We need a battery-powered heavy-lift cargo multicopter for operators who supply mountain huts, building sites and line crews beyond the last road. They carry sacks, cans and tools, 300 kg a trip, and fly shuttles across a valley all day. Take-off mass must stay at 600 kg, because their permits end there. With full load I need 8 minutes in the air, and it should cruise at 60 km/h. The cargo space should hold 400 litres, with single pieces up to 800 x 600 x 300 mm handed in from the side while the batteries are aboard. It flies from -10 to +30 °C and gets caught in showers.

It has to work from a 6 x 6 m pad. It travels on a trailer with 2.4 x 2.0 m of floor and 1.8 m of height, propellers off if you like, and two people with hand tools should have it ready within 30 minutes. They change batteries between flights, so nothing they lift may weigh over 40 kg. Their chargers are for 104 V nominal, so stay with that. If one motor quits with a load on, it must still come down under control. People load it by hand, so we need a way to kill the power at the machine and another from a distance, and no live contact that a finger can reach.

We expect to sell 100 a year and want to build each for about €60,000, one set of batteries included. Tooling has to pay for itself at that volume. Processes and suppliers are up to you.

## Design

**What 600 kg asks of the rotors**

Hover takes 600 kgf, and control needs a reserve on top. I aim for 960 kgf at full throttle, 1.6 times the weight. The motor-out case rules out four single rotors: lose one and nothing balances its corner. Eight rotors allow it. If one stops, the rotor that turns the other way on the opposite arm is shut down too, so that lift and torque stay balanced, and the other six pull 100 kgf each.

Eight rotors side by side don't fit the pad. With 1,854 mm propellers and 359 mm between tips, their centres lie on a circle of 2.89 m radius, and the machine is 7.6 m across. In coaxial pairs on four arms, the tips stay within 2.59 m of the centre, or 5.2 m across. The lower rotor works in the upper one's wash and loses some efficiency. I accept that.

**Energy and the 40 kg lift**

In a full-load hover I expect 66 N m at 1,800 rpm from each motor, or 12.4 kW. With 1.4 kW lost in the motor and 0.25 kW in its controller, eight draw 113 kW. At 104 V that means 28 lithium cells in series. Four packs of 56 Ah hold 4 x 56 x 104 = 23.3 kWh, and I use 80 % of it. Counting 5 kW of heat in the cells, that gives 18.6 kWh / 118 kW = 9.5 minutes. Packs of 62 Ah would add a minute, but also 10 kg. At 15 C, packs under 56 Ah can't feed the controllers' peak of 840 A a pack.

The cells weigh 98 kg in all. Split over three packs, each would reach at least 98 / 3 + 8 = 41 kg with its case and switchgear. Four come to about 32 kg each.

**A frame round the batteries**

The packs hang in a rectangular bay and pass through the frame, so they lift out upward without disturbing the cargo. Side and end beams are stock 127 x 76 x 3.2 mm box section in 6061, sawn, drilled and milled in jigs. A moulded carbon frame would be lighter, but its moulds don't fit the cost aim at 100 a year. A welded aluminium frame would lose its temper at the corners, where the arms load it most. I therefore mill four 7075 corner brackets whose tongues are bonded and screwed into the beams. At full throttle an arm brings 2,354 N x 1.187 m = 2.8 kN m to its corner. Each beam takes 2.0 kN m of that in bending, about 50 MPa with the screw holes taken out.

**Arms that lift holds shut**

Opened, the machine measures 2.7 x 2.45 m even with its propellers off, too much for the trailer. Folding the arms level along the sides fails: two arms on one side need 2.2 m, and their pivots are only 1.03 m apart. Folding up puts the hinge on top, so lift tries to open the joint and the lock pin must hold 2.4 kN m over 99 mm, or 24 kN.

I put the 16 mm fold pin 49.5 mm below the arm's centre line. Lift then presses the sleeve's flat end on the bracket, about 105 mm above the pin. The fold pin sees 23 kN, or 57 MPa in double shear, and the lock pin carries only the arm's weight on the ground. The leg below limits the fold to 65°, where a heel on the sleeve stops it. Two proximity switches in series report the arm home and the lock pin screwed in.

The arm is a bought carbon tube, 95.25 mm across with a 3.2 mm wall. Where it leaves the sleeve, 890 mm from the rotor axis, bending gives 2.1 kN m / 20,460 mm³ = 102 MPa. The 7075 root sleeve and the extruded tip block are bonded and riveted on.

**One motor, used both ways up**

The motors drive directly. They are rated at 70 N m and 120 N m peak, against 66 N m in hover and 106 N m at full throttle. The same unit serves above and below, so 800 a year share one set of turned parts. The stator, magnets and propellers are bought.

The propeller hub's tilting moment at 20 m/s, about 245 N m by estimate, goes through a steel flange into a 30 mm shaft. At the 29.4 mm relief that is 98 MPa, and 175 MPa in the fillet, whose fatigue strength is still to be worked out. Two 6006 bearings sit 56 mm apart in a steel liner, shrunk into the aluminium base. The bell has fan vanes that draw air past the coils. I estimate the winding at up to 105 K over the air and the base at up to 85 K. At 30 °C that makes 135 °C against a 180 °C winding, and 115 °C against the 120 °C at which the liner stays tight. Five degrees are too few for an estimate: the liner needs a tighter fit or the base more air.

**Cargo on the skids**

The box measures 1,060 x 760 x 590 mm inside. Its walls are 0.76 mm aluminium skins bonded on foam, 20 mm thick in all. It stands on two square rails clamped to the skids, so it sits low, and four M8 bolts release it. Box and cargo, 320 kg, put 1,570 N on each rail, spread over the box's 800 mm between clamp bolts 1,118 mm apart. That bends the rail's middle with 282 N m, or about 63 MPa in hover and 100 MPa at full throttle.

**Power that is dead when touched**

Each pack has its own contactor, 900 A fuse and manager. The plug's contacts lie deep in insulating towers. The contactor coil is fed through a loop that breaks 10 mm before the main poles, so a lifted pack is dead at its plug. A stop button on the rear beam could be reached only between rotor tips 359 mm apart, so one sits on each side beam, where people load. The two buttons share a fuse and lines to all four managers, and a radio stop has its own.

Two stacked copper busbars run under the spine cover. Four 35 mm² cables and a signal cable run through the beams to each arm and part at a connector behind the hinge. A loose coil in the tube pays out as the arm folds.

**What 100 a year does to the processes**

- Beams, rails and tubes are stock sections. Brackets, clamps and motor parts are machined.
- The tip block and pack shell have their own extrusion dies, which cost little beside milling them from solid.
- The pack lid, at 400 a year with posts, bosses and openings, suits an injection mould.
- The nose and spine cover are vacuum-formed ASA over simple tools.
- Cargo box skins are laser-cut and bent.

**Assembly and service**

The front beam takes two brackets, then the side beams, the cross of mid and spine beams, and the tail. Busbars, avionics, landing gear and box follow. Each motor is finished on the bench, its leads are clamped in its controller, and both go on the arm together. Arms are plugged in, pinned and locked. Packs and propellers come last. In service, an arm comes off at one connector and two pins.

**Check against the brief**

- Payload 300 kg at 600 kg: missed on the present estimate. The allowance is 300 kg with packs and box, but the pieces add up to about 314 kg, and the cables to some 12 kg more. Until 26 kg is saved, payload is about 274 kg. The 26 kg must come out of arms, frame, landing gear and box, still to be worked out.
- 8 minutes loaded: 9.5 by calculation, or about 8.9 at the 626 kg that 300 kg of cargo would make today. At 600 kg it stays above 8 until the packs have lost about 15 % of their capacity. Thin mountain air and cold cells aren't in these sums and must be added. To be tested.
- 60 km/h: to be tested. The shaft is sized for 72 km/h.
- Shuttles all day: not shown; the fatigue life of fold joints and frame must be calculated too.
- Cargo space: met, 475 litres. The packs hang 346 mm above the box's rim, so a 300 mm piece passes, but little more, and the legs leave 980 mm for its length.
- 6 m pad: the machine fits, 5.2 m. Landing within the 0.4 m left all round is to be tested.
- Trailer: met, 2.05 x 1.78 x 1.48 m folded with propellers off.
- Ready in 30 minutes: to be tested. There are 32 propeller screws.
- 40 kg lift: met by estimate, 32 kg. The handle must rise to about 1.85 m, which is high for that weight. A hand winch on a portal astride the machine must take that lift, at some cost in time; the skids would keep a one-sided stand's feet too far out, and it would tip. Whether the portal fits on the trailer too must still be checked.
- 104 V: met, 28 x 3.7 V.
- Motor out: thrust suffices, 720 kgf, but six rotors then need about 88 N m each, above their continuous rating. It is a prompt landing, to be tested. How long windings and liners bear it must be worked out first.
- Power stops and touch safety: either stop opens all four contactors, and the circuit must be tested on every machine. At the pack contacts no opening is over 8 mm, too narrow for a 12 mm test finger; the arm connector isn't specified touch-proof yet and must be. The rotor tips beside the side buttons are 624 mm apart, still too close to walk between while they turn, so anyone outside must use the radio stop. You have yet to say whether that will do; if not, a stop must be reachable from beyond the tips.
- -10 to +30 °C and showers: to be tested. The motors are open, with sealed bearings.
- €60,000: not costed. Stock sections, the bought carbon tube and formed covers serve it. Quotes must settle it, and whether dies and mould pay for themselves at 100 a year.

Two more points are open. Hover leaves only 6 % below the motors' continuous torque, by estimate; if a thrust stand shows less, they need a bigger stator. The fold has no damper, so a second person must lower each arm, and a dropped arm will be damaged. It can also hit someone, so each arm needs a damper, whose weight must be saved elsewhere too. Its room between the folded arm and the leg is still to be checked.

The model that follows has no dampers, winch, touch-proof arm connectors, remedy for the motors' liners or weight saving in arms, frame, landing gear and box yet. Dampers, winch, connectors and liners hold up its release for safety, and the weight saving does for your 300 kg.

design.py (build123d, millimetres) builds the pieces and their assembly, and ends with product, the parts list, where each made piece names the folder of its shop programs. Its other words: bodies: what moves as one, the first standing still; joins: how the copies of a body hold; joints: a tree, each at 0 in the pose drawn; stops: copies that meet at the end of a range; cables: drawn only; order: each copy with the way it comes from, and how far; show: about six seconds of the product at work; carries: the load of its use; yearly: how many are made in a year; spec: the ratings, loads, sizes and flows of such a product; drives: what moves each axis; tools: tool points with their payload; balances: it walks, flies, swims or balances. Part 1 of 4:

FILE: design.py
"""Folding coaxial eight-rotor cargo drone: 600 kg at take-off, 300 kg of payload.

x runs from nose to tail. Heights on the frame, packs and arms count from the arms' centre plane. Along an arm, x counts
from the inner corner of the battery bay. Each motor counts z from its foot.
"""
import functools
import math

from build123d import *


# ---- Centre frame: a rectangle of 5 x 3 inch box beams round the battery bay
ARM_Z = 1255
BEAM_W, BEAM_H, BEAM_T = 76.2, 127, 3.175
DECK = BEAM_H / 2
BAY_X, BAY_Y = 400, 267
SIDE_Y, END_X = BAY_Y + BEAM_W / 2, BAY_X + BEAM_W / 2
TONGUE_SCREWS = (23, 55, 87)  # from the beam's end
FLANK_SCREWS = [(s, 40) for s in TONGUE_SCREWS] + [(TONGUE_SCREWS[-1], 0), (TONGUE_SCREWS[-1], -40)]
STRAP_T, STRAP_ARM, STRAP_PLATFORM = 4.76, 75, (52, 82, 48)
RIVET_D, RIVET_HOLE, RIVET_ROW = 4.8, 4.9, 22
STRAP_RIVETS_Y, STRAP_RIVET_X = (195, 245, 320), 58
TIE_X, TIE_RIVETS_X = (316, 460), (355, 440)
CABLE_WINDOW, DROP_WINDOW, DROP_X = (62, 100), (92, 68), 127  # cable ways in the beams
LAMP_LEAD_HOLE, GROMMET_HOLE, NUT_HOLE, BUTT_GAP = 12, 40, 7, 0.5
LAMP_SIZE, LAMP_HOLE, STOP_THREAD, STOP_X = (78, 76, 3), 16, 22, 90  # a stop button beside the lamp on each side beam
CLEARANCE = {3: 3.4, 4: 4.5, 5: 5.5, 6: 6.6, 8: 9}
PITCH = {3: 0.5, 4: 0.7, 5: 0.8, 6: 1, 8: 1.25, 10: 1.5, 12: 1.75}

# ---- Corner bracket and fold
CORNER = BEAM_W / math.sqrt(2)
# A tongue's play takes up the scatter of the extruded beams: epoxy fills it, and the screws are tightened when that has cured
TONGUE_L, TONGUE_PLAY, TONGUE_POCKET, TONGUE_THREAD = 94, 0.35, (56, 100, 60), {5: 11, 6: 14}
TONGUE_W, TONGUE_H = BEAM_W - 2 * (BEAM_T + TONGUE_PLAY), BEAM_H - 2 * (BEAM_T + TONGUE_PLAY)
CABLE_BORE, FACE_POCKET, FACE_POCKET_Z, POCKET_R = 50, (79, 74, 44), -11, 9
APEX_RELIEF = (-5, 8.5)  # room for the cutter between the tongues
FACE_X, PIN_X, PIN_Z, PIN_D, LUG_R, LUG_Y = 146, 165, 49.5, 16, 14, 41
RIB, RIB_FIELD_X, RIB_DEPTH, RIB_R, RIB_DIMPLE = 6, (62, 138), 7, 3, (4, 2)
FOLD = 65  # the leg under each arm leaves it this much room
LOCK_THREAD, LOCK_RING, LOCK_GROOVE = 12, (12, 2.5), (18.5, 21.5)  # the lock pin's thread, and the O-ring whose friction keeps it from shaking loose
SENSOR, SENSOR_Z, SENSOR_SEAT, SENSOR_SCREWS = (32, 20, 8), 37, (68, 30, 11), 11
LOCK_SENSOR, LOCK_SENSOR_Y, LOCK_SENSOR_GAP, LOCK_SENSOR_WAY = (8, 26), -30, 1, 12  # it sees the pin's shank only when that is screwed home
LOCK_LEAD_BORE, LOCK_LEAD_SLOT, LOCK_LEAD_SLOT_Z = (6.5, 30), (19, 40), 27.5  # its lead leaves the barrel's rear end, and drops through a slot into the pocket behind the stop face
ARM_SOCKET, ARM_SOCKET_FLAT, ARM_SOCKET_SCREWS, ARM_PLUG, WAY_BUSH = (46, 26, 4, 12), 19, 31, (42, 30), (50, 34)  # the arm's connector, and the bush that guards its cables
SLEEVE_D, SLEEVE_BORE, SLEEVE_WAY, WAY_BEVEL = 105, 95.5, 56, 2.5
HUB_END, HUB_CORNER, TUBE_START, SLEEVE_END = 180, 4, 182, 297
HUB_TOP_Y, HUB_BOTTOM_Y, HUB_FOOT = 40.7, 39.9, 69
HEEL, HEEL_Y, HEEL_LIP = (3, 24), 26, (20, 11)  # the heel that ends the fold, and the lip under the bracket that it meets
BUSH_D, BUSH_L, BUSH_FLANGE = 18, 17, (24, 1)
KNOB_D, KNOB_L, KNOB_WALL, KNOB_FLOOR, KNOB_BORE, COLLAR = 50, 38, 3, 10, 12, (22, 7)

# ---- Arm and tip block
TUBE_D, TUBE_T, TUBE_END = 95.25, 3.175, 1111
ROOT_RIVETS, TIP_RIVETS = (198, 240, 282), (1003, 1045, 1087)
TIP_START, BLOCK_START, ROTOR_X, BLOCK_END = 991, 1113, 1187, 1263
BLOCK_Y, BLOCK_Z, BLOCK_WALL, BLOCK_ROOF, TIP_BORE = 45, 68, 6, 10, 93
TIP_RIB_Z, BOSS_CORNER, LEAD_SLOT, WALL_CUT = 54, (30.5, 53), 48, 10
SHAFT_SCREW_ROOM = (22, 24)  # for the head of the screw in each motor's shaft
COVER, COVER_BEVEL, COVER_SCREWS = (90, 132, 6), 4, (35, 58)
CASE, CASE_POCKET, CASE_BEVEL, CASE_SCREWS = (143, 76, 48), (118, 50, 31.5), 9, (65, 31)
CASE_X, CASE_SEAT = BLOCK_END - CASE[0] / 2, 33
# A controller loses 250 W in a full-load hover. The fins run with the rotors' wash, and keep its case under 50 K over the air
FIN_SLOTS, FIN_PITCH, FIN_GAP, FIN_ROOT = 24, 4.5, 3, 34
FIN_NOTCH = (27, 37, 4)  # every second fin stops short of the bevels
END_RECESS = (44, 13, 2)
PHASE_Y, PHASE_PITCH, GLAND_THREAD = -68, 36, 16
FERRULE, TUNNEL, PHASE_SCREW = (8, 19), (9, 9, 20), (8, 10)  # a set screw clamps each phase lead's ferrule in a terminal of the controller
MODULE, MODULE_SCREWS, MODULE_PLUG, MODULE_LEADS, BUNDLE = (114, 46, 27), 50, -28, 13.5, 9
MODULE_HEAD, BUNG, BUNG_HOLES = 8, (90, 12), (10, 5.4)

# ---- Motor
FOOT_R, DISH_R, DISH_Z = 48, 86, 18
TENON, TENON_R, TENON_PLAY, FOOT_SCREWS, FOOT_THREAD = (72, 70, 15), 9, 0.05, (22, -7), 17
HUB_R, HUB_Z, THROAT_R, THROAT_Z, THROAT_CORNER = 34, 75.5, 34.5, (4, 14), 3
DUCT_D, DUCT_Z, DUCTS = 6, 12.3, {38: 30, 45: 36, 52: 42}  # the radius of each ring of air ducts, and their number
BEARING_BORE, BEARING_D, BEARING_W, BEARING_Z, RING_D = 30, 55, 13, (0, 56), 38.2
LINER_D, LINER_LIP, LINER_RELIEF, CLAMP_GAP = 60, (48, 2), (55.6, 2), 0.5  # liner and shaft end short of the lower bearing's face, so that its rings are clamped
LINER_CLOSURE = 0.05  # shrinking closes the liner's bore by this much: it is ground that much larger, so that the bearings keep their play
CIRCLIP_GROOVE, CIRCLIP_T = (63, 2.15), 2  # DIN 472 for a 60 bore
STATOR_BORE, STATOR_D, STATOR_Z, SLOTS, POLES, COIL = 118, 164, (27, 71), 36, 42, (15.3, 10, 5)
MAGNET_D, MAGNET_Z = 179, (27, 72)
BELL_D, BELL_Z, BELL_WEB, BELL_BEVEL, BELL_LIP = 186, (26, 90), 3.5, 4, 88.5
# The bell is a fan: vanes under its web draw air in under its rim and through the base's ducts, past the coils, and throw it out of the slots.
# In a full-load hover a motor loses 1.4 kW, 1 kW of it in the copper, and sheds 12 to 17 W a kelvin: the winding ends a flight 75 to 105 K over the air
BELL_SLOTS, BELL_SLOT_R, BELL_SLOT_Z, BELL_SLOT_ARC = 18, 86, 79, 16
VANE_R, VANE_T, VANE_Z, VANE_CORNER = 60, 3, 78, 7
SHAFT_FILLET, SHAFT_RELIEF, SHAFT_RAMP, FLANGE_D = 3, 14.7, (72, 73.2), 66  # the hub's 245 N m at 20 m/s is 98 MPa here, and 175 MPa in the fillet
SHOULDER_RING, SHAFT_CAP, SHAFT_WASHER, SHAFT_THREAD = (38, 44), (10.5, 37, 8), (10.7, 16.6, 2), (10, 23)
SEAT_D, SEAT_Z, SPIGOT, BELL_HEADS = 68, 93, (15.95, 4), (10, 3.2)

# ---- Propeller, 73 inch: radius, leading edge, trailing edge, pitch angle, thickness, share of aerofoil
PROP_HUB, PROP_T, PROP_EDGE, PROP_PCD, PROP_BORE, PROP_HEADS = (42, 84), 26, 8, 52, 16, (11, 6)
PROP_BUSH, PROP_BUSH_HEAD, PROP_BUSH_PLAY = (6.4, 11), (16, 8.5), 0.2  # steel bushes in the hub take the screws' clamp and the torque
BLADE = [(40, 33, -33, 0, 24, 0), (62, 31, -31, 0, 24, 0), (85, 31, -31, 1, 24, 0.05), (110, 33, -36, 6, 23, 0.25), (140, 37, -49, 14, 21, 0.6),
         (170, 42, -61, 19, 19, 0.9), (205, 44, -67, 21, 17, 1), (260, 46, -66, 20, 15.5, 1), (340, 47, -62, 18, 14, 1), (440, 48, -57, 16, 12.5, 1),
         (550, 48, -50, 14, 11, 1), (660, 46, -43, 12.5, 9.5, 1), (750, 43, -36, 11.5, 8, 1), (815, 37, -31, 11, 7, 1), (865, 28, -27, 10.5, 5.5, 1),
         (900, 19, -24, 10, 4.5, 1), (927, 12, -22, 10, 3.5, 1)]

# ---- Battery pack; +y is the side of its plug
PACK_X, PACK_Y, PACK_LIFT = (BAY_X + BEAM_W / 2) / 2, 168, 360
SHELL, SHELL_R, SHELL_T, SHELL_Z = (336, 160), 8, 3.2, (-222, 120)
PANELS, PANEL_DEPTH = ((-102, 80), (0, 92), (102, 80)), 3
PORT, PORT_THREAD = (160, 72), 14  # screw ports
CHANNELS, CHANNEL_DEPTH, CHANNEL_RIB = {-1: 60, 1: 80}, 6, (14, 5)  # guide channels of two widths, so that a pack goes in only with its plug inward
RAMP, RAMP_ANGLE, NOTCH_R = 6, 30, 1.7  # the ramps in the base find the guides and push the latch back
PACK_BASE_T, PACK_BASE_POCKET, PACK_DECK_T = 12, (304.5, 147.5, 8), 4
CELLS, CELL_COUNT, BOOT_T, BOOT_H, PAD, PAD_WINDOW, PAD_T = (300, 143, 341), 28, 2, 14, (290, 134), (236, 112), 10
# A pack makes 1.35 kW at 310 A. Plates between the cells lead it through the side pads to the shell, and it ends a full-load flight 23 K warmer
SIDE_PAD = (280, 320, 3)  # acrylic gap pad of 2 W/m K (silicone vapour would foul the contactor), its dry skin outward, squeezed to 2.3
END_PAD = (110, 320, 6)  # foam that lets the cells swell, squeezed to 3.8
LID, LID_R, LID_T, LID_Z, LEDGE_Z, DRAFT = (346, 169.8), 11, 3, (94, 179), 127, 1
LID_END, LID_NOTCH, LID_BEVEL = 163.5, (152, 64), 4
LID_HOLE = 4.8  # ISO 273 coarse for M4: it takes up the scatter of the moulded lid's length
LID_RIB, LID_RIB_Y, LID_RIB_Z = (152, 3), 81.5, (170, 178)
LID_GUSSET, LID_GUSSETS_X = (2, 18), (48, 54, 60)
LID_POSTS, LID_POST = ((61, 92), (70, -70)), (7.5, 1.3, 55)  # the lid's posts, which hold the deck down when the plug mates
DISH, GROOVE, GROOVE_PITCH, GROOVES = (590, 13), (2.5, 0.8), 6, 42
DISPLAY, DISPLAY_Z, DISPLAY_Y = (66, 44, -50), 165, -67
BUTTON_X, BUTTON_D, LAMP_X, PIP_D = 22, 20, (-38, -27, -16, -5, 6), 6
GAUGE, GAUGE_Z, GAUGE_SCREWS, GAUGE_PLUG, SWITCH_H = (104, 24), 153.5, 47, 35, 5.6
KEYPAD, KEYPAD_X, KEYPAD_LEGS = (79, 22, 1), -3, (36.5, 8)
PLUG_NOSE = [(122, 76, 145, 14), (154, 75.4, 144.4, 14), (168, 62, 118, 6)]  # height, half length, reach, corner
GRIP, GRIP_BARS = (56, 4.5), 4  # the ribbed panel in the slope of the plug's nose
PLUG_Y, PLUG, PLUG_FLOAT, PLUG_SCREWS = 113, (56, 20, 7), 1.2, 51
# No finger reaches a contact: the plug's lie deep in two towers, each round an insulating peg, and the socket's hollow pins stand in narrow wells under insulating caps
POLE_X, TOWER, POLE_PIN, POLE_PEG, SIGNAL_BLOCK = 16, (19, 23), (8, 14, 21.5), 7.5, (5, 14, 5.5)
HANDLE, HANDLE_FOOT, HANDLE_RISE, HANDLE_ANGLE, HANDLE_R, HANDLE_SCREW = (31.75, 6.35), 42, 13, 42, (16, 122), 133
LINK, LINK_BOW, LINK_X, LINK_Y, LINK_Z, LINK_PITCH = (80, 25, 5), (29, 7), 19, 59, 138, 55  # bowed copper braids from the floating cells to the deck
CONTACTOR_AT, PLUS_Y, MANAGER_AT = (-78, 4), -10, (108, 0)
DECK_SCREWS, UNIT_FOOT, DECK_NUT_HOLE = {"contactor": (0, 46), "manager": (0, 50)}, 4, 6.4
GUIDE_T, GUIDE_PLAY, GUIDE_Z, GUIDE_SCREWS, GUIDE_SEAT, LATCH = 17.75, 0.5, -55, 35, 7, (-18, 81.5)  # below the deck
LATCH_PIN, LATCH_HOLE, LATCH_STROKE, LATCH_L, GUIDE_HEAD_Z = 6, (8, 5), 6, 24, 70  # the latch's holes are blind

# ---- Spine: sockets and busbars under a cover
FLOOR_Z = DECK + STRAP_T
SKIN, SKIN_DRAFT, COVER_GAP, SPINE_EDGE, SPINE_POST_L, NOSE_POST_L, TUB_POST_L = 2.5, 3, 0.5, 4.5, 45, 16, 25
SPINE_END, SPINE_Y, WING_Y, SPINE_TOP, SPINE_SLOPE = 312, 47, 80, FLOOR_Z + SPINE_POST_L + SKIN, (278, 88)
SOCKET_WING, MIDDLE_WING, SPINE_POST, END_POST = 56, 50, (30, 58), (279, 30)
FLOOR_X, FLOOR_SCREWS = (76, 314), (182, 295)
SOCKET, SOCKET_Y, SOCKET_SCREWS, TAB_X, TAB_Y = (80, 34, 119.5), PACK_Y - PLUG_Y, 32, 22, 28
SOCKET_SEAL = (5, 6)  # a foam frame round each socket, which the pack presses on the cover
BAR_T, BAR_W, BAR_Z, EARS, EAR_Y, EAR_W = 7.94, 24, (80, 94), ((106, 1), (148, -1)), 24, 26
FEED_FUSE, FEED_FUSE_SCREWS, FEED_FUSE_Y = (16, 46, 16), (0, 29), 34

# ---- Nose
NOSE_ROOT, NOSE_REAR, NOSE_TIP = -(BAY_X + BEAM_W + 0.3), -396, -712
NOSE_Y, NOSE_TIP_Y, NOSE_R, NOSE_TOP, NOSE_BROW, NOSE_EDGE = 259, 136, 55, DECK + NOSE_POST_L + SKIN, 35, 4
NOSE_LEDGE, NOSE_CREASE = (6, 8, 6.4), 1.9  # the ledge round the lid: its width, how much wider it is at the tip, and its depth
SEAM_Z, CHIN_Z, CHIN_START = 14, -44, -545
SCOOP = (55, 150, 243, -426)
TUB_WINDOW, GASKET, GASKET_X = (-683, 25), (12, 512, 18.2), -469  # the camera's window and the rubber strip under the lid
NOSE_POSTS = [(-END_X, s * (BAY_Y - TONGUE_SCREWS[0])) for s in (-1, 1)] + [(-412, 0)]
TRAY_T, TRAY_R, TRAY_FRONT, TRAY_Y, TRAY_FLANGE = 2.66, 3, -644, (168, 213, 156), 38
TRAY_Z = SKIN + TUB_POST_L + TRAY_T - DECK
CHIN_X, CHIN, CHIN_ANGLE = -648, (54, 112), 25  # the tray's chin points radar and camera forward, clear of the box and the legs' brace
TRAY_RIB, TRAY_RIB_TIP, TRAY_RIB_Y, TRAY_RIB_RIVETS, TRAY_RIB_SCREWS = (154, 60, 23), 12, 42, (20, 80, 140), (-15, 18)  # two ribs lift the tray's first mode from the rotors' speeds to over 100 Hz
TRAY_RIB_HOLES, TRAY_RIB_NOTCH = 14, 8
TRAY_SCREWS, TUB_POSTS = [(s * y, z) for s in (-1, 1) for y, z in ((150, 18), *[(TRAY_RIB_Y, z) for z in TRAY_RIB_SCREWS])], [(-500, -200), (-500, 200)]
UNITS = {"converter": (96, 56, 22), "computer": (60, 96, 30), "receiver": (60, 60, 18), "radar": (46, 46, 16), "camera": (28, 40, 24), "controller": (84, 54, 20), "stop": (56, 40, 20)}
UNIT_AT = [("converter", -532, -149), ("converter", -532, -89), ("computer", -612, -106), ("receiver", -612, 95), ("stop", -535, 165)]
CHIN_UNITS = [("radar", -30, 84, 24), ("camera", -30, 0, 16)]  # from the chin's bend, across, and the hole that it looks through
# On four hollow balls and a steel plate the flight controller swings at 16 Hz upright and 7 Hz sideways, under the rotors' 21 to 38 Hz and the blades' 42 to 77 Hz
CONTROLLER_AT, DAMPER_PITCH, DAMPER_H, DAMPER_BALL, DAMPER_BOSS, DAMPER_STUD, DAMPER_PLATE_T = (-590, -4), (34, 20), 22, (18, 1), (8, 7), 10, 4.76
BOARD, BOARD_AT, BOARD_HOLES, BOARD_LIFT, BOARD_T = (90, 80), (-530, 98), (40, 35), 8, 1.6
BOARD_PLUGS = {"supply": [(38, y) for y in (-24, -14)], "stop": [(38, y) for y in (-5, 2)], "lamp": [(38, y) for y in (11, 21)], "pack": [(24, y) for y in (-27, -9, 9, 27)],
               "sensor": [(-38, y) for y in (-21, -7, 7, 21)], "controller": [(-20, -34)], "computer": [(0, -34)], "radio": [(5, 34)]}

# ---- Landing gear
LEG_D, LEG_T, LEG_BENDS = 41.275, 3.175, (95, 140)
LEG_TOP, LEG_FOOT, LEG_STUB = (479, 315, 1159), (754, 593, 32.5), 300
SPLIT = 1  # the gap that each clamp's screws draw on
SADDLE, SADDLE_SCREWS, SADDLE_ROOF, CAP_W, CAP_EAR = (88, 68), (30, 27), 5.5, 34, 10
CAP_X, LEG_BOLT_X, LEG_BOLT_HOLE, LEG_BOLT_SEAT = 23, 16, 8.2, (14, 1.5)  # two bolts through each leg keep it from turning in its saddle
BRACE_D, BRACE_T, BRACE_Z, BRACE_SEAT = 31.75, 3.175, 605, 32
TEE_L, TEE_R, TEE_EAR, TEE_SCREWS, TEE_SOCKET, TEE_RIVET = 56, 25.5, (37, 8), (32.5, 18), (40, 31, 72), 55
RAIL_W, RAIL_T, RAIL_R, RAIL_X, RAIL_RISE = 38.1, 3.175, 5, 326, 13.5
JAW_T, JAW_X, JAW_WINDOW, JAW_SCREWS, JAW_BOLT = 9.525, (-33, 105), (48, 93, 24), (-26, 26, 42, 99), 34
JAW_HEADS, JAW_THREAD, SADDLE_THREAD = (7.5, 4), 14, 16
RAIL_BLOCK, RAIL_END = (RAIL_W - 2 * (RAIL_T + 0.15), 18), 11.5  # the plug that keeps a clamp's bolt from crushing the rail
RAIL_NUT = (11, 17)  # the box's bolts end in rivet nuts in the rails' upper walls

# ---- Cargo box: aluminium skins bonded on foam
BOX, BOX_WALL, BOX_T, BOX_R, BOX_BOLT_Y, BOX_SLEEVE = (1100, 800, 610), 20, 0.76, 1, 300, 20
BOX_Z = LEG_FOOT[2] + RAIL_RISE + RAIL_W / 2
CORE_T = BOX_WALL - 2 * BOX_T

LOW, HIGH = (Align.CENTER, Align.CENTER, Align.MIN), (Align.CENTER, Align.CENTER, Align.MAX)
SIDES = (-1, 1)


def four(x, y):
    return [(a * x, b * y) for a in SIDES for b in SIDES]


def ring(d, count, start=45):
    return [(d / 2 * math.cos(a), d / 2 * math.sin(a)) for a in (math.radians(start + 360 * k / count) for k in range(count))]


def level(z, up=1):
    """A level face that looks up, or down with y reversed."""
    return Plane((0, 0, z), (1, 0, 0), (0, 0, up))


def flank(y, out):
    """An upright face that looks along y; its own x is the piece's, and its own y is -out times z."""
    return Plane((0, y, 0), (1, 0, 0), (0, out, 0))


def end(x, out):
    """An upright face that looks along x; its own y is z."""
    return Plane((x, 0, 0), (0, out, 0), (out, 0, 0))


def holes(face, points, d, depth):
    with Locations(*[face.location * Pos(*p) for p in points]):
        Cylinder(d / 2, depth, align=HIGH, mode=Mode.SUBTRACT)


def tapped(face, points, d, depth):
    """Blind threads, with the tap drill three pitches deeper."""
    holes(face, points, d, depth)
    holes(face, points, d - PITCH[d], depth + 3 * PITCH[d])


def drilled(face, points, d, depth):
    """Blind holes that end in the drill's point."""
    holes(face, points, d, depth)
    with Locations(*[face.offset(-depth).location * Pos(*p) for p in points]):
        Cone(0, d / 2, 0.3 * d, align=HIGH, mode=Mode.SUBTRACT)


def lead_in(face, points, d, size=0.5):
    with Locations(*[face.location * Pos(*p) for p in points]):
        Cone(d / 2 - 0.2, d / 2 + size, size + 0.2, align=HIGH, mode=Mode.SUBTRACT)


def pocket(face, size, radius, at=(0, 0)):
    with BuildSketch(face) as outline:
        with Locations(at):
            RectangleRounded(size[0], size[1], radius)
    extrude(outline.sketch, -size[2], mode=Mode.SUBTRACT)


def shape(face, points, radius=0):
    """A closed outline on a face, with all of its corners rounded alike."""
    turn = sum(a[0] * b[1] - a[1] * b[0] for a, b in zip(points, [*points[1:], points[0]]))
    with BuildSketch(face) as outline:
        Polygon(*(points if turn > 0 else points[::-1]), align=None)
        if radius:
            fillet(outline.vertices(), radius)
    return outline.sketch


def turned(profile):
    """A solid of revolution about z from (radius, z) corners."""
    revolve(shape(Plane.XZ, profile), Axis.Z)


def turned_with_fillets(profile, corners, radius):
    with BuildSketch(Plane.XZ) as section:
        add(shape(Plane.XY, profile))
        fillet([v for v in section.vertices() if any(math.dist((v.X, v.Y), corner) < 0.01 for corner in corners)], radius)
    revolve(section.sketch, Axis.Z)


def mirrored(half):
    """A whole outline from its half on +y."""
    return [*half, *[(x, -y) for x, y in half[::-1] if y]]


# ======== Centre frame

def box_beam(start, stop):
    with BuildSketch(Plane.YZ.offset(start)) as section:
        Rectangle(BEAM_W, BEAM_H)
        Rectangle(BEAM_W - 2 * BEAM_T, BEAM_H - 2 * BEAM_T, mode=Mode.SUBTRACT)
    extrude(section.sketch, stop - start)


def tongue_holes(half):
    """Where a beam that looks out toward -y is screwed to the brackets: (face, points, hole)."""
    along = [(s * (half - x), 0) for s in SIDES for x in TONGUE_SCREWS]
    return [(level(DECK), along, CLEARANCE[5]), (level(-DECK, -1), along, CLEARANCE[6]),
            (flank(-BEAM_W / 2, -1), [(s * (half - x), z) for s in SIDES for x, z in FLANK_SCREWS], CLEARANCE[5])]


def both_decks(points):
    return [(level(s * DECK, s), [(x, s * y) for x, y in points], RIVET_HOLE) for s in SIDES]


def guide_holes(side):
    return (flank(side * BEAM_W / 2, side), four(PACK_Y, GUIDE_SCREWS), NUT_HOLE)


SIDE_BEAM_HOLES = [*tongue_holes(BAY_X), *both_decks([(s * RIVET_ROW, SIDE_Y - STRAP_RIVETS_Y[-1]) for s in SIDES]),
                   (flank(-BEAM_W / 2, -1), [(0, 0)], LAMP_HOLE), (flank(-BEAM_W / 2, -1), [(STOP_X, 0)], STOP_THREAD), (flank(BEAM_W / 2, 1), [(0, 0)], LAMP_LEAD_HOLE)]
END_BEAM_HOLES = [*tongue_holes(BAY_Y), *both_decks([(s * RIVET_ROW, END_X - TIE_RIVETS_X[1]) for s in SIDES]), guide_holes(1)]
FRONT_BEAM_HOLES = [*END_BEAM_HOLES, (level(DECK), [(0, END_X + NOSE_POSTS[-1][0])], NUT_HOLE), (flank(-BEAM_W / 2, -1), TRAY_SCREWS, NUT_HOLE)]
REAR_BEAM_HOLES = END_BEAM_HOLES
MID_BEAM_HOLES = [*both_decks([p for y in STRAP_RIVETS_Y[:2] for p in four(y, RIVET_ROW)]), guide_holes(-1), guide_holes(1),
                  (level(DECK), four(*SPINE_POST[::-1]), CLEARANCE[5])]
SPINE_BEAM_HOLES = [*both_decks([(x, s * RIVET_ROW) for x in (STRAP_RIVET_X, TIE_RIVETS_X[0]) for s in SIDES]), (level(DECK), [(x, 0) for x in FLOOR_SCREWS], NUT_HOLE),
                    (level(DECK), mirrored([END_POST]), CLEARANCE[5])]
MID_HALF, SPINE_SPAN = BAY_Y - BUTT_GAP, (BEAM_W / 2 + BUTT_GAP, BAY_X - BUTT_GAP)


def wall_holes(pattern):
    for face, points, d in pattern:
        holes(face, points, d, BEAM_T + 1)
        if d == NUT_HOLE:
            lead_in(face, points, d)


def make_side_beam():
    with BuildPart() as beam:
        box_beam(-BAY_X, BAY_X)
        wall_holes(SIDE_BEAM_HOLES)
    return beam.part


def make_front_beam():
    with BuildPart() as beam:
        box_beam(-BAY_Y, BAY_Y)
        wall_holes(FRONT_BEAM_HOLES)
        pocket(flank(BEAM_W / 2, 1), (*CABLE_WINDOW, BEAM_T + 1), POCKET_R)
        holes(flank(-BEAM_W / 2, -1), [(0, 0)], GROMMET_HOLE, BEAM_T + 1)
    return beam.part


def make_rear_beam():
    with BuildPart() as beam:
        box_beam(-BAY_Y, BAY_Y)
        wall_holes(REAR_BEAM_HOLES)
        pocket(flank(BEAM_W / 2, 1), (*CABLE_WINDOW, BEAM_T + 1), POCKET_R)
    return beam.part


def make_mid_beam():
    with BuildPart() as beam:
        box_beam(-MID_HALF, MID_HALF)
        wall_holes(MID_BEAM_HOLES)
        holes(flank(BEAM_W / 2, 1), [(0, 0)], GROMMET_HOLE, BEAM_W)
    return beam.part


def make_spine_beam():
    with BuildPart() as beam:
        box_beam(*SPINE_SPAN)
        wall_holes(SPINE_BEAM_HOLES)
        pocket(level(DECK), (*DROP_WINDOW, BEAM_T + 1), 7, (DROP_X, 0))
    return beam.part


STRAP_RIVETS = [*[p for y in STRAP_RIVETS_Y for p in four(RIVET_ROW, y)], *four(STRAP_RIVET_X, RIVET_ROW)]
STRAP_THREADS = [*four(*SPINE_POST), *four(FEED_FUSE_SCREWS[1], FEED_FUSE_Y)]


def make_cross_strap():
    wing_x, wing_y, arm_y = STRAP_PLATFORM
    quarter = [(STRAP_ARM, arm_y), (wing_x, arm_y), (wing_x, wing_y), (BEAM_W / 2, wing_y), (BEAM_W / 2, BAY_Y + BEAM_W)]
    with BuildPart() as strap:
        extrude(shape(Plane.XY, mirrored([*quarter, *[(-x, y) for x, y in quarter[::-1]]]), 3), STRAP_T)
        holes(level(STRAP_T), STRAP_RIVETS, RIVET_HOLE, STRAP_T)
        holes(level(STRAP_T), STRAP_THREADS, 4, STRAP_T)
    return strap.part


TIE_RIVETS = [(x, s * RIVET_ROW) for x in TIE_RIVETS_X for s in SIDES]


def make_tie_plate():
    with BuildPart() as tie:
        extrude(shape(Plane.XY, mirrored([(x, BEAM_W / 2) for x in TIE_X]), 3), STRAP_T)
        holes(level(STRAP_T), TIE_RIVETS, RIVET_HOLE, STRAP_T)
        holes(level(STRAP_T), [(-NOSE_POSTS[-1][0], 0)], 12, STRAP_T)
    return tie.part


def shoulder(side):
    """The face of a bracket that a beam butts on; z runs along the tongue and y is up."""
    along = Vector(-1, side, 0).normalized()
    return Plane((CORNER / 2, side * CORNER / 2, 0), Vector(0, 0, 1).cross(along), along)


def tongue_faces(side):
    """The top, bottom and outer face of a tongue; x runs along it, and on the outer face y is side times z."""
    root = shoulder(side)
    out = -side * root.x_dir
    return [Plane(root.origin + way * half, root.z_dir, way) for way, half in ((Vector(0, 0, 1), TONGUE_H / 2), (Vector(0, 0, -1), TONGUE_H / 2), (out, TONGUE_W / 2))]


def crossed_ribs(face, half, stop=RIB_FIELD_X[1]):
    """Four triangular pockets that leave a cross of ribs."""
    length = stop - RIB_FIELD_X[0]
    slant = math.degrees(math.atan2(2 * half, length))
    with BuildSketch(face) as field:
        with Locations((stop - length / 2, 0)):
            Rectangle(length, 2 * half)
            for side in SIDES:
                Rectangle(2 * BEAM_H, RIB, rotation=side * slant, mode=Mode.SUBTRACT)
        fillet(field.vertices(), RIB_R)
    extrude(field.sketch, -RIB_DEPTH, mode=Mode.SUBTRACT)


BORE_DEPTHS, SENSOR_THREAD = (TONGUE_L + BEAM_W / 2 + 12, FACE_X - CORNER + 6), 6
SENSOR_HOLES, LOCK_SENSOR_AT = [(s * SENSOR_SCREWS, SENSOR_Z) for s in SIDES], [(LOCK_SENSOR_Y, PIN_Z)]
LOCK_SENSOR_X = PIN_X - PIN_D / 2 - LOCK_SENSOR_GAP - LOCK_SENSOR[1]
LOCK_SENSOR_SEAT = (LOCK_SENSOR[0] + 0.1, FACE_X - LOCK_SENSOR_X)
ARM_SOCKET_X, ARM_SOCKET_HOLES, ARM_SOCKET_THREAD = FACE_X - FACE_POCKET[2], [(s * ARM_SOCKET_SCREWS, 0) for s in SIDES], 10


def make_corner_bracket():
    with BuildPart() as bracket:
        extrude(shape(Plane.XY, mirrored([(0, 0), (CORNER, CORNER), (FACE_X, CORNER)])), DECK, both=True)
        for side in SIDES:
            with BuildSketch(shoulder(side)):
                Rectangle(TONGUE_W, TONGUE_H)
            extrude(amount=TONGUE_L)
            chamfer(bracket.faces().sort_by(Axis((0, 0, 0), shoulder(side).z_dir))[-1].edges(), 1)
            with BuildSketch(Plane.XZ.offset(side * LUG_Y)):
                for z in (-PIN_Z, PIN_Z):
                    with Locations((PIN_X, z)):
                        Circle(LUG_R)
                    with Locations(((FACE_X + PIN_X) / 2, z)):
                        Rectangle(PIN_X - FACE_X, 2 * LUG_R)
            extrude(amount=side * (CORNER - LUG_Y))
        with Locations((FACE_X, 0, -DECK)):
            Box(HEEL_LIP[0], 2 * HEEL_Y, HEEL_LIP[1], align=(Align.MAX, Align.CENTER, Align.MAX))
        holes(level(DECK), [(APEX_RELIEF[0], 0)], 2 * APEX_RELIEF[1], BEAM_H)
        for side in SIDES:
            crossed_ribs(level(side * DECK, side), CORNER - 7, RIB_FIELD_X[1] - HEEL_LIP[0] * (side < 0))
            crossed_ribs(flank(side * CORNER, side), DECK - 8)
            holes(flank(side * CORNER, side), [(sum(RIB_FIELD_X) / 2, 0)], *RIB_DIMPLE)
            for half in SIDES:
                gusset = [(CORNER, half * RIB / 2), (CORNER, half * (CORNER - 9)), (9 + RIB / 2, half * RIB / 2)]
                extrude(shape(level(side * DECK, side), gusset, RIB_R), -RIB_DEPTH, mode=Mode.SUBTRACT)
            tip = shoulder(side).offset(TONGUE_L)
            pocket(tip, TONGUE_POCKET, POCKET_R)
            holes(tip, [(0, 0)], CABLE_BORE, BORE_DEPTHS[0])
            top, bottom, outer = tongue_faces(side)
            tapped(top, [(s, 0) for s in TONGUE_SCREWS], 5, TONGUE_THREAD[5])
            tapped(bottom, [(s, 0) for s in TONGUE_SCREWS], 6, TONGUE_THREAD[6])
            tapped(outer, [(s, side * z) for s, z in FLANK_SCREWS], 5, TONGUE_THREAD[5])
        pocket(end(FACE_X, 1), FACE_POCKET, POCKET_R, (0, FACE_POCKET_Z))
        pocket(end(FACE_X, 1), SENSOR_SEAT, POCKET_R, (0, SENSOR_Z - 4))
        holes(end(FACE_X, 1), [(0, 0)], CABLE_BORE, BORE_DEPTHS[1])
        tapped(end(FACE_X - SENSOR_SEAT[2], 1), SENSOR_HOLES, 3, SENSOR_THREAD)
        holes(end(FACE_X, 1), LOCK_SENSOR_AT, *LOCK_SENSOR_SEAT)
        drilled(end(FACE_X, 1), LOCK_SENSOR_AT, *LOCK_LEAD_BORE)
        pocket(end(FACE_X, 1), (*LOCK_LEAD_SLOT, FACE_POCKET[2]), POCKET_R, (LOCK_SENSOR_Y, LOCK_LEAD_SLOT_Z))
        tapped(end(ARM_SOCKET_X, 1), ARM_SOCKET_HOLES, 4, ARM_SOCKET_THREAD)
        # Both lower lugs and the knob's lug are reamed; the other upper lug is tapped
        holes(flank(CORNER, 1), [(PIN_X, PIN_Z)], PIN_D, 2 * CORNER)
        holes(flank(CORNER, 1), [(PIN_X, -PIN_Z)], PIN_D, CORNER)
        holes(flank(-CORNER, -1), [(PIN_X, PIN_Z)], LOCK_THREAD, CORNER)
        lead_in(flank(CORNER, 1), [(PIN_X, -PIN_Z), (PIN_X, PIN_Z)], PIN_D)
    return bracket.part


# ======== Arm

def rivet_faces(d):
    """Four faces round a tube along x."""
    return [level(d / 2), flank(d / 2, 1), level(-d / 2, -1), flank(-d / 2, -1)]


def make_root_sleeve():
    reach, fold = PIN_X - FACE_X, math.radians(FOLD)
    heel = [(PIN_X - reach * math.cos(fold) + t * math.sin(fold), -PIN_Z - reach * math.sin(fold) - t * math.cos(fold)) for t in HEEL]
    with BuildPart() as sleeve:
        with BuildSketch(Plane.YZ.offset(FACE_X)) as hub:
            Circle(SLEEVE_D / 2)
            Rectangle(2 * HUB_TOP_Y, BEAM_H, align=(Align.CENTER, Align.MIN))
            Rectangle(2 * HUB_BOTTOM_Y, HUB_FOOT, align=(Align.CENTER, Align.MAX))
            Rectangle(2 * HEEL_Y, BEAM_H, align=(Align.CENTER, Align.MAX))
            fillet([v for v in hub.vertices() if 1 < abs(v.Y) < PIN_Z or abs(v.Y + HUB_FOOT) < 0.1 and abs(v.X) < HEEL_Y + 1], 6.5)
        extrude(amount=HUB_END - FACE_X)
        with BuildSketch(Plane.XZ) as lugs:
            with BuildLine():
                Polyline(heel[0], heel[1], (HUB_END, -HUB_FOOT - 4), (HUB_END, DECK), (FACE_X, DECK), (FACE_X, -PIN_Z + 2))
                RadiusArc((FACE_X, -PIN_Z + 2), heel[0], -24)
            make_face()
            fillet(lugs.vertices().group_by(Axis.Y)[-1].sort_by(Axis.X)[-1], HUB_CORNER)
        extrude(amount=SLEEVE_D, both=True, mode=Mode.INTERSECT)
        with BuildSketch(Plane.YZ.offset(HUB_END)):
            Circle(SLEEVE_D / 2)
        extrude(amount=SLEEVE_END - HUB_END)
        mouth = end(SLEEVE_END, 1)
        holes(mouth, [(0, 0)], SLEEVE_BORE, SLEEVE_END - TUBE_START)
        holes(mouth, [(0, 0)], SLEEVE_WAY, SLEEVE_END - FACE_X)
        lead_in(mouth, [(0, 0)], SLEEVE_BORE, 1)
        lead_in(end(FACE_X, -1), [(0, 0)], SLEEVE_WAY, WAY_BEVEL)
        holes(end(FACE_X, -1), [(-LOCK_SENSOR_Y, PIN_Z)], LOCK_SENSOR_WAY, PIN_X - FACE_X)
        holes(flank(CORNER, 1), [(PIN_X, PIN_Z)], BUSH_D, 2 * CORNER)
        holes(flank(CORNER, 1), [(PIN_X, -PIN_Z)], PIN_D, 2 * CORNER)
        for side in SIDES:
            lead_in(flank(side * HUB_BOTTOM_Y, side), [(PIN_X, side * PIN_Z)], BUSH_D)
            lead_in(flank(side * HUB_TOP_Y, side), [(PIN_X, -side * PIN_Z)], PIN_D)
        for face in rivet_faces(SLEEVE_D):
            holes(face, [(x, 0) for x in ROOT_RIVETS], RIVET_HOLE, 8)
    return sleeve.part


FOLD_PIN_R, FOLD_PIN_THREAD, NECK_R = PIN_D / 2 - 0.02, 18, 4.7
FOLD_PIN_Y = CORNER + 0.15  # the nuts seat on the pin's shoulders and do not pinch the fork
FOLD_PIN_HALF = [(FOLD_PIN_R, FOLD_PIN_Y - 0.3), (FOLD_PIN_R - 0.3, FOLD_PIN_Y), (NECK_R, FOLD_PIN_Y), (NECK_R, FOLD_PIN_Y + 3), (6, FOLD_PIN_Y + 3),
                 (6, CORNER + FOLD_PIN_THREAD - 1.2), (4.8, CORNER + FOLD_PIN_THREAD)]


def make_fold_pin():
    with BuildPart() as pin:
        turned([(0, -FOLD_PIN_HALF[-1][1]), *[(r, -z) for r, z in FOLD_PIN_HALF[::-1]], *FOLD_PIN_HALF, (0, FOLD_PIN_HALF[-1][1])])
    return pin.part


# With its play, 16 d11, the lock pin carries only the arm's weight; in flight the stop face bears
LOCK_R, KNOB_Y, KNURL_R = PIN_D / 2 - 0.05, CORNER + COLLAR[1], KNOB_BORE / 2 + 0.07
LOCK_TIP, LOCK_NECK = -CORNER - 2, (-LUG_Y + 1, -LUG_Y + 4)
LOCK_SHANK = [(4.8, LOCK_TIP), (LOCK_THREAD / 2, LOCK_TIP + 1.2), (LOCK_THREAD / 2, LOCK_NECK[0]), (NECK_R, LOCK_NECK[0]), (NECK_R, LOCK_NECK[1]),
              (LOCK_R - 1, LOCK_NECK[1]), (LOCK_R, LOCK_NECK[1] + 3), (LOCK_R, CORNER)]
LOCK_HEAD = [(COLLAR[0] / 2, CORNER), (COLLAR[0] / 2, KNOB_Y), (KNURL_R, KNOB_Y), (KNURL_R, KNOB_Y + KNOB_FLOOR - 0.6), (KNURL_R - 0.6, KNOB_Y + KNOB_FLOOR)]


def make_lock_pin():
    with BuildPart() as pin:
        turned([(0, LOCK_TIP), *LOCK_SHANK, *LOCK_HEAD, (0, KNOB_Y + KNOB_FLOOR)])
        revolve(shape(Plane.XZ, [(r, y) for r, way in ((LOCK_RING[0] / 2, 1), (PIN_D, -1)) for y in LOCK_GROOVE[::way]]), Axis.Z, mode=Mode.SUBTRACT)
    return pin.part


def make_lock_knob():
    r, bore = KNOB_D / 2, KNOB_BORE / 2
    with BuildPart() as knob:
        turned([(bore + 0.5, 0), (r - 1, 0), (r, 1), (r, KNOB_L - 0.6), (r - 0.6, KNOB_L), (r - KNOB_WALL, KNOB_L), (r - KNOB_WALL, KNOB_FLOOR), (bore, KNOB_FLOOR), (bore, 0.5)])
    return knob.part


def round_tube(d, wall, start, stop):
    with BuildSketch(Plane.YZ.offset(start)) as section:
        Circle(d / 2)
        Circle(d / 2 - wall, mode=Mode.SUBTRACT)
    extrude(section.sketch, stop - start)


def make_arm_tube():
    """Stock carbon tube. Its rivet holes are drilled through those of sleeve and block once the glue has cured."""
    with BuildPart() as tube:
        round_tube(TUBE_D, TUBE_T, TUBE_START, TUBE_END)
        for face in rivet_faces(TUBE_D):
            holes(face, [(x, 0) for x in ROOT_RIVETS + TIP_RIVETS], RIVET_HOLE, 6)
    return tube.part


def make_cable_bung():
    """Closes the tube's outer end and takes the pull of the cables off the controllers."""
    with BuildPart() as bung:
        Cylinder(BUNG[0] / 2, BUNG[1], align=LOW)
        holes(level(BUNG[1]), four(BUNDLE, BUNDLE), BUNG_HOLES[0], BUNG[1])
        holes(level(BUNG[1]), [(0, 0)], BUNG_HOLES[1], BUNG[1])
    return bung.part


def tip_section():
    """The extruded section of the tip block: a tube socket inside a tall box."""
    inner, roof = BLOCK_Y - BLOCK_WALL, BLOCK_Z - BLOCK_ROOF
    with BuildSketch(Plane.YZ.offset(TIP_START)) as section:
        Rectangle(2 * BLOCK_Y, 2 * BLOCK_Z)
        Rectangle(2 * inner, 2 * BOSS_CORNER[1], mode=Mode.SUBTRACT)
        Rectangle(2 * BOSS_CORNER[0], 2 * roof, mode=Mode.SUBTRACT)
        Circle(SLEEVE_D / 2)
        fillet([v for v in section.vertices() if abs(v.Y) > 1], 1.2)
        Circle(TIP_BORE / 2, mode=Mode.SUBTRACT)
    return section.sketch


ROOF_CUT, CASE_THREAD, COVER_THREAD = BLOCK_Z - BOSS_CORNER[1] + 0.2, 13, 10
FOOT_HOLES = [(ROTOR_X + x, z) for x, z in four(FOOT_SCREWS[0], BLOCK_Z + FOOT_SCREWS[1])]


def make_tip_block():
    case_start = BLOCK_END - CASE[0]
    with BuildPart() as block:
        extrude(tip_section(), BLOCK_END - TIP_START)
        holes(end(TIP_START, -1), [(0, 0)], SLEEVE_BORE, TUBE_END - TIP_START)
        lead_in(end(TIP_START, -1), [(0, 0)], SLEEVE_BORE, 1)
        for side in SIDES:
            roof, wall = level(side * BLOCK_Z, side), flank(side * BLOCK_Y, side)
            pocket(roof, (2 * (BLOCK_START - TIP_START), 2 * (BLOCK_Y - BLOCK_WALL), ROOF_CUT), 7, (TIP_START, 0))
            taper = [(TIP_START, side * TIP_RIB_Z), (BLOCK_START, side * BLOCK_Z), (TIP_START, side * BLOCK_Z)]
            extrude(shape(Plane.XZ, taper), SLEEVE_D, both=True, mode=Mode.SUBTRACT)
            extrude(shape(wall, mirrored([(case_start, BLOCK_Z / 2), (BLOCK_END, BLOCK_Z / 2)])), 10, mode=Mode.SUBTRACT)
            pocket(wall, (2 * CASE[0], LEAD_SLOT, WALL_CUT), 7, (BLOCK_END, 0))
            pocket(roof, (*TENON[:2], ROOF_CUT), TENON_R, (ROTOR_X, 0))
            with BuildSketch(roof.offset(-0.5)):
                with Locations((ROTOR_X, 0)):
                    RectangleRounded(*TENON[:2], TENON_R)
            extrude(amount=0.5, taper=-45, mode=Mode.SUBTRACT)
            holes(roof, [(ROTOR_X, 0)], *SHAFT_SCREW_ROOM)
            holes(wall, FOOT_HOLES, CLEARANCE[8], BLOCK_Y - TENON[1] / 2)
            holes(wall, [(CASE_X + x, z) for x, z in four(*CASE_SCREWS)], 4, CASE_THREAD)
        tapped(end(BLOCK_END, 1), four(*COVER_SCREWS), 4, COVER_THREAD)
        for face in rivet_faces(SLEEVE_D):
            holes(face, [(x, 0) for x in TIP_RIVETS], RIVET_HOLE, 8)
    return block.part


def make_tip_cover():
    with BuildPart() as cover:
        with BuildSketch():
            RectangleRounded(COVER[0], COVER[1], 6)
        extrude(amount=COVER[2])
        chamfer(cover.edges().group_by(Axis.Z)[-1], COVER_BEVEL)
        holes(level(COVER[2]), four(*COVER_SCREWS), CLEARANCE[4], COVER[2])
    return cover.part


PHASE_HOLES = [(k * PHASE_PITCH, PHASE_Y) for k in (-1, 0, 1)]
GLANDS = [(ROTOR_X - CASE_X + x, BLOCK_Y + y) for x, y in PHASE_HOLES]

def make_controller_case():
    """z stands out from the tip block, and the phase leads leave on +y."""
    length, height, depth = CASE
    with BuildPart() as case:
        Box(length, height, depth, align=LOW)
        chamfer(case.edges().filter_by(Axis.X).group_by(Axis.Z)[-1], CASE_BEVEL)
        pocket(level(0, -1), CASE_POCKET, 7)
        with BuildSketch(level(depth)):
            with GridLocations(FIN_PITCH, 0, FIN_SLOTS, 1):
                Rectangle(FIN_GAP, height)
        extrude(amount=FIN_ROOT - depth, mode=Mode.SUBTRACT)
        for side in SIDES:
            with BuildSketch(level(depth)):
                with Locations((0, side * height / 2)):
                    with GridLocations(2 * FIN_PITCH, 0, FIN_SLOTS // 2, 1):
                        SlotOverall(height - 2 * FIN_NOTCH[0], FIN_NOTCH[2], rotation=90)
            extrude(amount=FIN_NOTCH[1] - depth, mode=Mode.SUBTRACT)
            pocket(end(side * length / 2, side), END_RECESS, 3, (0, depth - END_RECESS[1]))
        holes(level(depth), four(*CASE_SCREWS), CLEARANCE[4], depth)
        holes(level(depth), four(*CASE_SCREWS), 8, depth - CASE_SEAT)
        holes(level(depth), [(s * MODULE_SCREWS, 0) for s in SIDES], CLEARANCE[4], depth)
        holes(level(depth), [(s * MODULE_SCREWS, 0) for s in SIDES], MODULE_HEAD, depth - FIN_ROOT)
        holes(flank(height / 2, 1), GLANDS, GLAND_THREAD, height / 2)
    return case.part


# ======== Motor

SHOULDER_R, CAP_ROOM = 61.5, 44
SEAT_R, KEY_R, KEY_DEPTH = STATOR_BORE / 2 + 0.045, 6.35, 2.2  # the stator is shrunk on, and a nose in its bore carries the torque in frost
KEY_AT = (0, STATOR_BORE / 2 + KEY_R - KEY_DEPTH)
HOUSING_R, JOURNAL_R = (BEARING_D + LINER_CLOSURE) / 2 - 0.005, BEARING_BORE / 2 + 0.005  # 6006 bearing: 55 K6 once the liner is shrunk in (N6 under the stator), and 30 k5
LINER_R, BEARING_TOP = LINER_D / 2 + 0.04, BEARING_Z[1] + BEARING_W  # the liner is shrunk in, and stays tight to 120 C
CIRCLIP_Z, WEB_Z = BEARING_TOP + LINER_LIP[1], BELL_Z[1] - BELL_WEB
PHASE_HOLE, GLAND_BORE, FOOT_POINTS = 12, 9, [(s * FOOT_SCREWS[0], FOOT_SCREWS[1]) for s in SIDES]
BASE_THROAT = [(THROAT_R, z) for z in THROAT_Z]
BASE_FOOT = [(FOOT_R, -TENON[2]), (FOOT_R, THROAT_Z[0]), *BASE_THROAT, (DISH_R, THROAT_Z[1])]
BASE_TOP = [(DISH_R, DISH_Z), (SHOULDER_R, DISH_Z), (SHOULDER_R, STATOR_Z[0]), (SEAT_R, STATOR_Z[0]), (SEAT_R, STATOR_Z[1] - 1), (SEAT_R - 0.5, STATOR_Z[1]), (HUB_R, STATOR_Z[1]), (HUB_R, HUB_Z)]
BASE_BORE = [(LINER_D / 2 + 0.8, HUB_Z), (LINER_D / 2, HUB_Z - 0.8), (LINER_D / 2, BEARING_Z[0]), (CAP_ROOM / 2, BEARING_Z[0]), (CAP_ROOM / 2, -TENON[2])]
DUCT_POINTS = [point for r, count in DUCTS.items() for point in ring(2 * r, count, 0)]


def tenon_face(side):
    """A flank of the motor's tenon; its own y is z."""
    return Plane((0, side * (TENON[1] / 2 - TENON_PLAY), 0), (-side, 0, 0), (0, side, 0))


def sectors(face, inner, outer, count, wall, corner):
    """The rounded rooms between so many radial walls; the first room lies on x."""
    with BuildSketch(face) as rooms:
        Circle(outer)
        Circle(inner, mode=Mode.SUBTRACT)
        with PolarLocations((inner + outer) / 2, count, 180 / count):
            Rectangle(outer - inner + 4, wall, mode=Mode.SUBTRACT)
        fillet([v for v in rooms.vertices() if abs(v.Y) > 0.01], corner)
    return rooms.sketch


def make_motor_base():
    """The stator's heat sink: air enters the throat under the dish, and rises through the ducts behind the stator's seat."""
    with BuildPart() as base:
        turned_with_fillets([*BASE_FOOT, *BASE_TOP, *BASE_BORE], BASE_THROAT, THROAT_CORNER)
        with BuildSketch():
            Circle(DISH_R)
            RectangleRounded(TENON[0] - 2 * TENON_PLAY, TENON[1] - 2 * TENON_PLAY, TENON_R, mode=Mode.SUBTRACT)
        extrude(amount=-TENON[2], mode=Mode.SUBTRACT)
        chamfer(base.faces().sort_by(Axis.Z)[0].outer_wire().edges(), 0.5)
        holes(level(STATOR_Z[1]), DUCT_POINTS, DUCT_D, STATOR_Z[1] - DUCT_Z)
        holes(level(CIRCLIP_Z + CIRCLIP_GROOVE[1]), [(0, 0)], *CIRCLIP_GROOVE)
        holes(level(DISH_Z), PHASE_HOLES, PHASE_HOLE, DISH_Z)
        holes(level(STATOR_Z[1]), [KEY_AT], 2 * KEY_R, STATOR_Z[1] - STATOR_Z[0])
        for side in SIDES:
            tapped(tenon_face(side), FOOT_POINTS, 8, FOOT_THREAD)
    return base.part


LINER_OUTSIDE = [(LINER_R - 0.5, CLAMP_GAP), (LINER_R, CLAMP_GAP + 1.5), (LINER_R, CIRCLIP_Z)]
LINER_SEAT = [(HOUSING_R + 0.5, CLAMP_GAP), (HOUSING_R, CLAMP_GAP + 1), (HOUSING_R, BEARING_TOP), (LINER_LIP[0] / 2, BEARING_TOP), (LINER_LIP[0] / 2, CIRCLIP_Z)]


def make_bearing_liner():
    """A steel seat that grows as the bearings do. Pressed home, its lip clamps both outer rings and their spacer on the base's shoulder."""
    with BuildPart() as liner:
        turned([*LINER_OUTSIDE, *LINER_SEAT[::-1]])
        holes(level(BEARING_TOP), [(0, 0)], *LINER_RELIEF)
    return liner.part


BELL_OUTSIDE = [(SEAT_D / 2, SEAT_Z), (SEAT_D / 2, BELL_Z[1]), (BELL_D / 2 - BELL_BEVEL, BELL_Z[1]), (BELL_D / 2, BELL_Z[1] - BELL_BEVEL), (BELL_D / 2, BELL_Z[0])]
GLUE_R, LAND_R, LAND_Z = MAGNET_D / 2 + 0.2, MAGNET_D / 2 + 0.03, MAGNET_Z[1] - 4  # a land centres the magnet ring; the thick glue line lets the hot bell grow
BELL_SKIRT = [(GLUE_R + 0.8, BELL_Z[0]), (GLUE_R, BELL_Z[0] + 0.8), (GLUE_R, LAND_Z - 1), (LAND_R, LAND_Z), (LAND_R, MAGNET_Z[1]), (BELL_LIP, MAGNET_Z[1])]
BELL_BORE = [(PROP_BORE / 2 + 0.5, WEB_Z), (PROP_BORE / 2, WEB_Z + 0.5), (PROP_BORE / 2, SEAT_Z)]
BELL_SCREWS, PROP_SCREWS, PROP_BUSH_HOLE = ring(PROP_PCD, 4, 0), ring(PROP_PCD, 4), PROP_BUSH[1] + PROP_BUSH_PLAY


def vane_rooms():
    return sectors(level(VANE_Z), VANE_R - 1.5 * VANE_CORNER, BELL_LIP, BELL_SLOTS, VANE_T, VANE_CORNER)


def make_motor_bell():
    with BuildPart() as bell:
        turned([*BELL_OUTSIDE, *BELL_SKIRT, (BELL_LIP, VANE_Z), (VANE_R, VANE_Z), (VANE_R, WEB_Z), *BELL_BORE])
        extrude(vane_rooms(), WEB_Z - VANE_Z, mode=Mode.SUBTRACT)
        with BuildSketch(level(BELL_SLOT_Z)):
            with PolarLocations(BELL_SLOT_R + 6, BELL_SLOTS):
                RectangleRounded(12, 2 * BELL_SLOT_R * math.sin(math.radians(BELL_SLOT_ARC / 2)), 3)
        extrude(amount=SEAT_Z - BELL_SLOT_Z, mode=Mode.SUBTRACT)
        holes(level(SEAT_Z), PROP_SCREWS, PROP_BUSH_HOLE, SEAT_Z - WEB_Z)
        holes(level(SEAT_Z), BELL_SCREWS, CLEARANCE[5], SEAT_Z - WEB_Z)
        holes(level(SEAT_Z), BELL_SCREWS, *BELL_HEADS)
    return bell.part


SHAFT_END, SHAFT_TOP, SLIP_BORE = BEARING_Z[0] + CLAMP_GAP, SEAT_Z + SPIGOT[1], BEARING_BORE + 0.1
SHAFT_SEATS = [(JOURNAL_R - 0.5, SHAFT_END), (JOURNAL_R, SHAFT_END + 1), (JOURNAL_R, SHAFT_RAMP[0])]
SHAFT_NECK = [(SHAFT_RELIEF, SHAFT_RAMP[1]), (SHAFT_RELIEF, VANE_Z), (FLANGE_D / 2, VANE_Z)]
SHAFT_HEAD = [(FLANGE_D / 2, WEB_Z), (SPIGOT[0] / 2, WEB_Z), (SPIGOT[0] / 2, SHAFT_TOP - 0.5), (SPIGOT[0] / 2 - 0.5, SHAFT_TOP)]


def make_motor_shaft():
    """Bell and propeller are screwed to its flange, so that the hub's moment goes from steel to the bearings. It is through the upper bearing before the magnets reach the stator."""
    with BuildPart() as shaft:
        turned_with_fillets([(0, SHAFT_END), *SHAFT_SEATS, *SHAFT_NECK, *SHAFT_HEAD, (0, SHAFT_TOP)], SHAFT_NECK[1:2], SHAFT_FILLET)
        tapped(level(SHAFT_END, -1), [(0, 0)], *SHAFT_THREAD)
        holes(level(WEB_Z), PROP_SCREWS, 6, WEB_Z - VANE_Z)
        holes(level(WEB_Z), BELL_SCREWS, 5, WEB_Z - VANE_Z)
    return shaft.part


SHOULDER_L = VANE_Z - BEARING_TOP
SHOULDER_OUTSIDE = [(SHOULDER_RING[0] / 2, 0), (SHOULDER_RING[0] / 2, 1), (SHOULDER_RING[1] / 2, 4), (SHOULDER_RING[1] / 2, SHOULDER_L)]
SHOULDER_BORE = [(SLIP_BORE / 2 + SHAFT_FILLET, SHOULDER_L), (SLIP_BORE / 2, SHOULDER_L - SHAFT_FILLET), (SLIP_BORE / 2, 0)]


def make_shoulder_ring():
    """It bridges the shaft's fillet, and gives the upper bearing a square shoulder."""
    with BuildPart() as shoulder_ring:
        turned([*SHOULDER_OUTSIDE, *SHOULDER_BORE])
    return shoulder_ring.part


def make_shaft_cap():
    """One screw draws it against the lower inner ring; a straight key reaches that through the base's foot."""
    return collar(*SHAFT_CAP)


SPACER_L = BEARING_Z[1] - BEARING_Z[0] - BEARING_W
INNER_SPACER, OUTER_SPACER = (SLIP_BORE, 36), (BEARING_D - 5, BEARING_D - 0.1)


def collar(bore, outside, length):
    with BuildPart() as part:
        Cylinder(outside / 2, length, align=LOW)
        holes(level(length), [(0, 0)], bore, length)
    return part.part


def make_inner_spacer():
    return collar(*INNER_SPACER, SPACER_L)


def make_outer_spacer():
    return collar(*OUTER_SPACER, SPACER_L)


def make_stator():
    """Air passes between the coils, through the middle of each slot."""
    stack, coils = STATOR_Z[1] - STATOR_Z[0], STATOR_BORE / 2 + 5.2 + COIL[0] / 2
    with BuildPart() as stator:
        with BuildSketch(level(STATOR_Z[0])):
            Circle(STATOR_D / 2)
            Circle(STATOR_BORE / 2, mode=Mode.SUBTRACT)
            with Locations(KEY_AT):
                Circle(KEY_R - 0.1)
            with PolarLocations(STATOR_D / 2, SLOTS, 180 / SLOTS):
                Rectangle(2 * COIL[0], 2, mode=Mode.SUBTRACT)
        extrude(amount=stack)
        lead_in(level(STATOR_Z[0], -1), [(0, 0)], STATOR_BORE)
        with BuildSketch(level(STATOR_Z[0] - COIL[2])):
            with PolarLocations(coils, SLOTS):
                Rectangle(*COIL[:2])
        extrude(amount=stack + 2 * COIL[2])
    return stator.part


def make_magnet_ring():
    with BuildPart() as rotor:
        with BuildSketch(level(MAGNET_Z[0])):
            Circle(MAGNET_D / 2)
            Circle(STATOR_D / 2 + 0.7, mode=Mode.SUBTRACT)
            with PolarLocations(STATOR_D / 2 + 2, POLES):
                Rectangle(4, 2, mode=Mode.SUBTRACT)
        extrude(amount=MAGNET_Z[1] - MAGNET_Z[0])
    return rotor.part


def make_circlip():
    with BuildPart() as clip:
        with BuildSketch():
            Circle(CIRCLIP_GROOVE[0] / 2)
            with Locations((0.8, 0)):
                Circle(LINER_D / 2 - 3, mode=Mode.SUBTRACT)
            with Locations((LINER_D / 2, 0)):
                Rectangle(10, 10, mode=Mode.SUBTRACT)
        extrude(amount=CIRCLIP_T)
    return clip.part


PHASE_SEAT = MODULE[1] / 2 - BLOCK_Z


def make_phase_lead():
    """One of the stator's own three tails, as its maker sleeves and ferrules it."""
    r, tip, coils = FERRULE[0] / 2, PHASE_SEAT - FERRULE[1], STATOR_Z[0] - COIL[2]
    with BuildPart() as tail:
        turned([(0, tip), (r - 0.5, tip), (r, tip + 0.5), (r, PHASE_SEAT + 0.5), (GLAND_BORE / 2, PHASE_SEAT + 2), (GLAND_BORE / 2, coils), (0, coils)])
    return tail.part
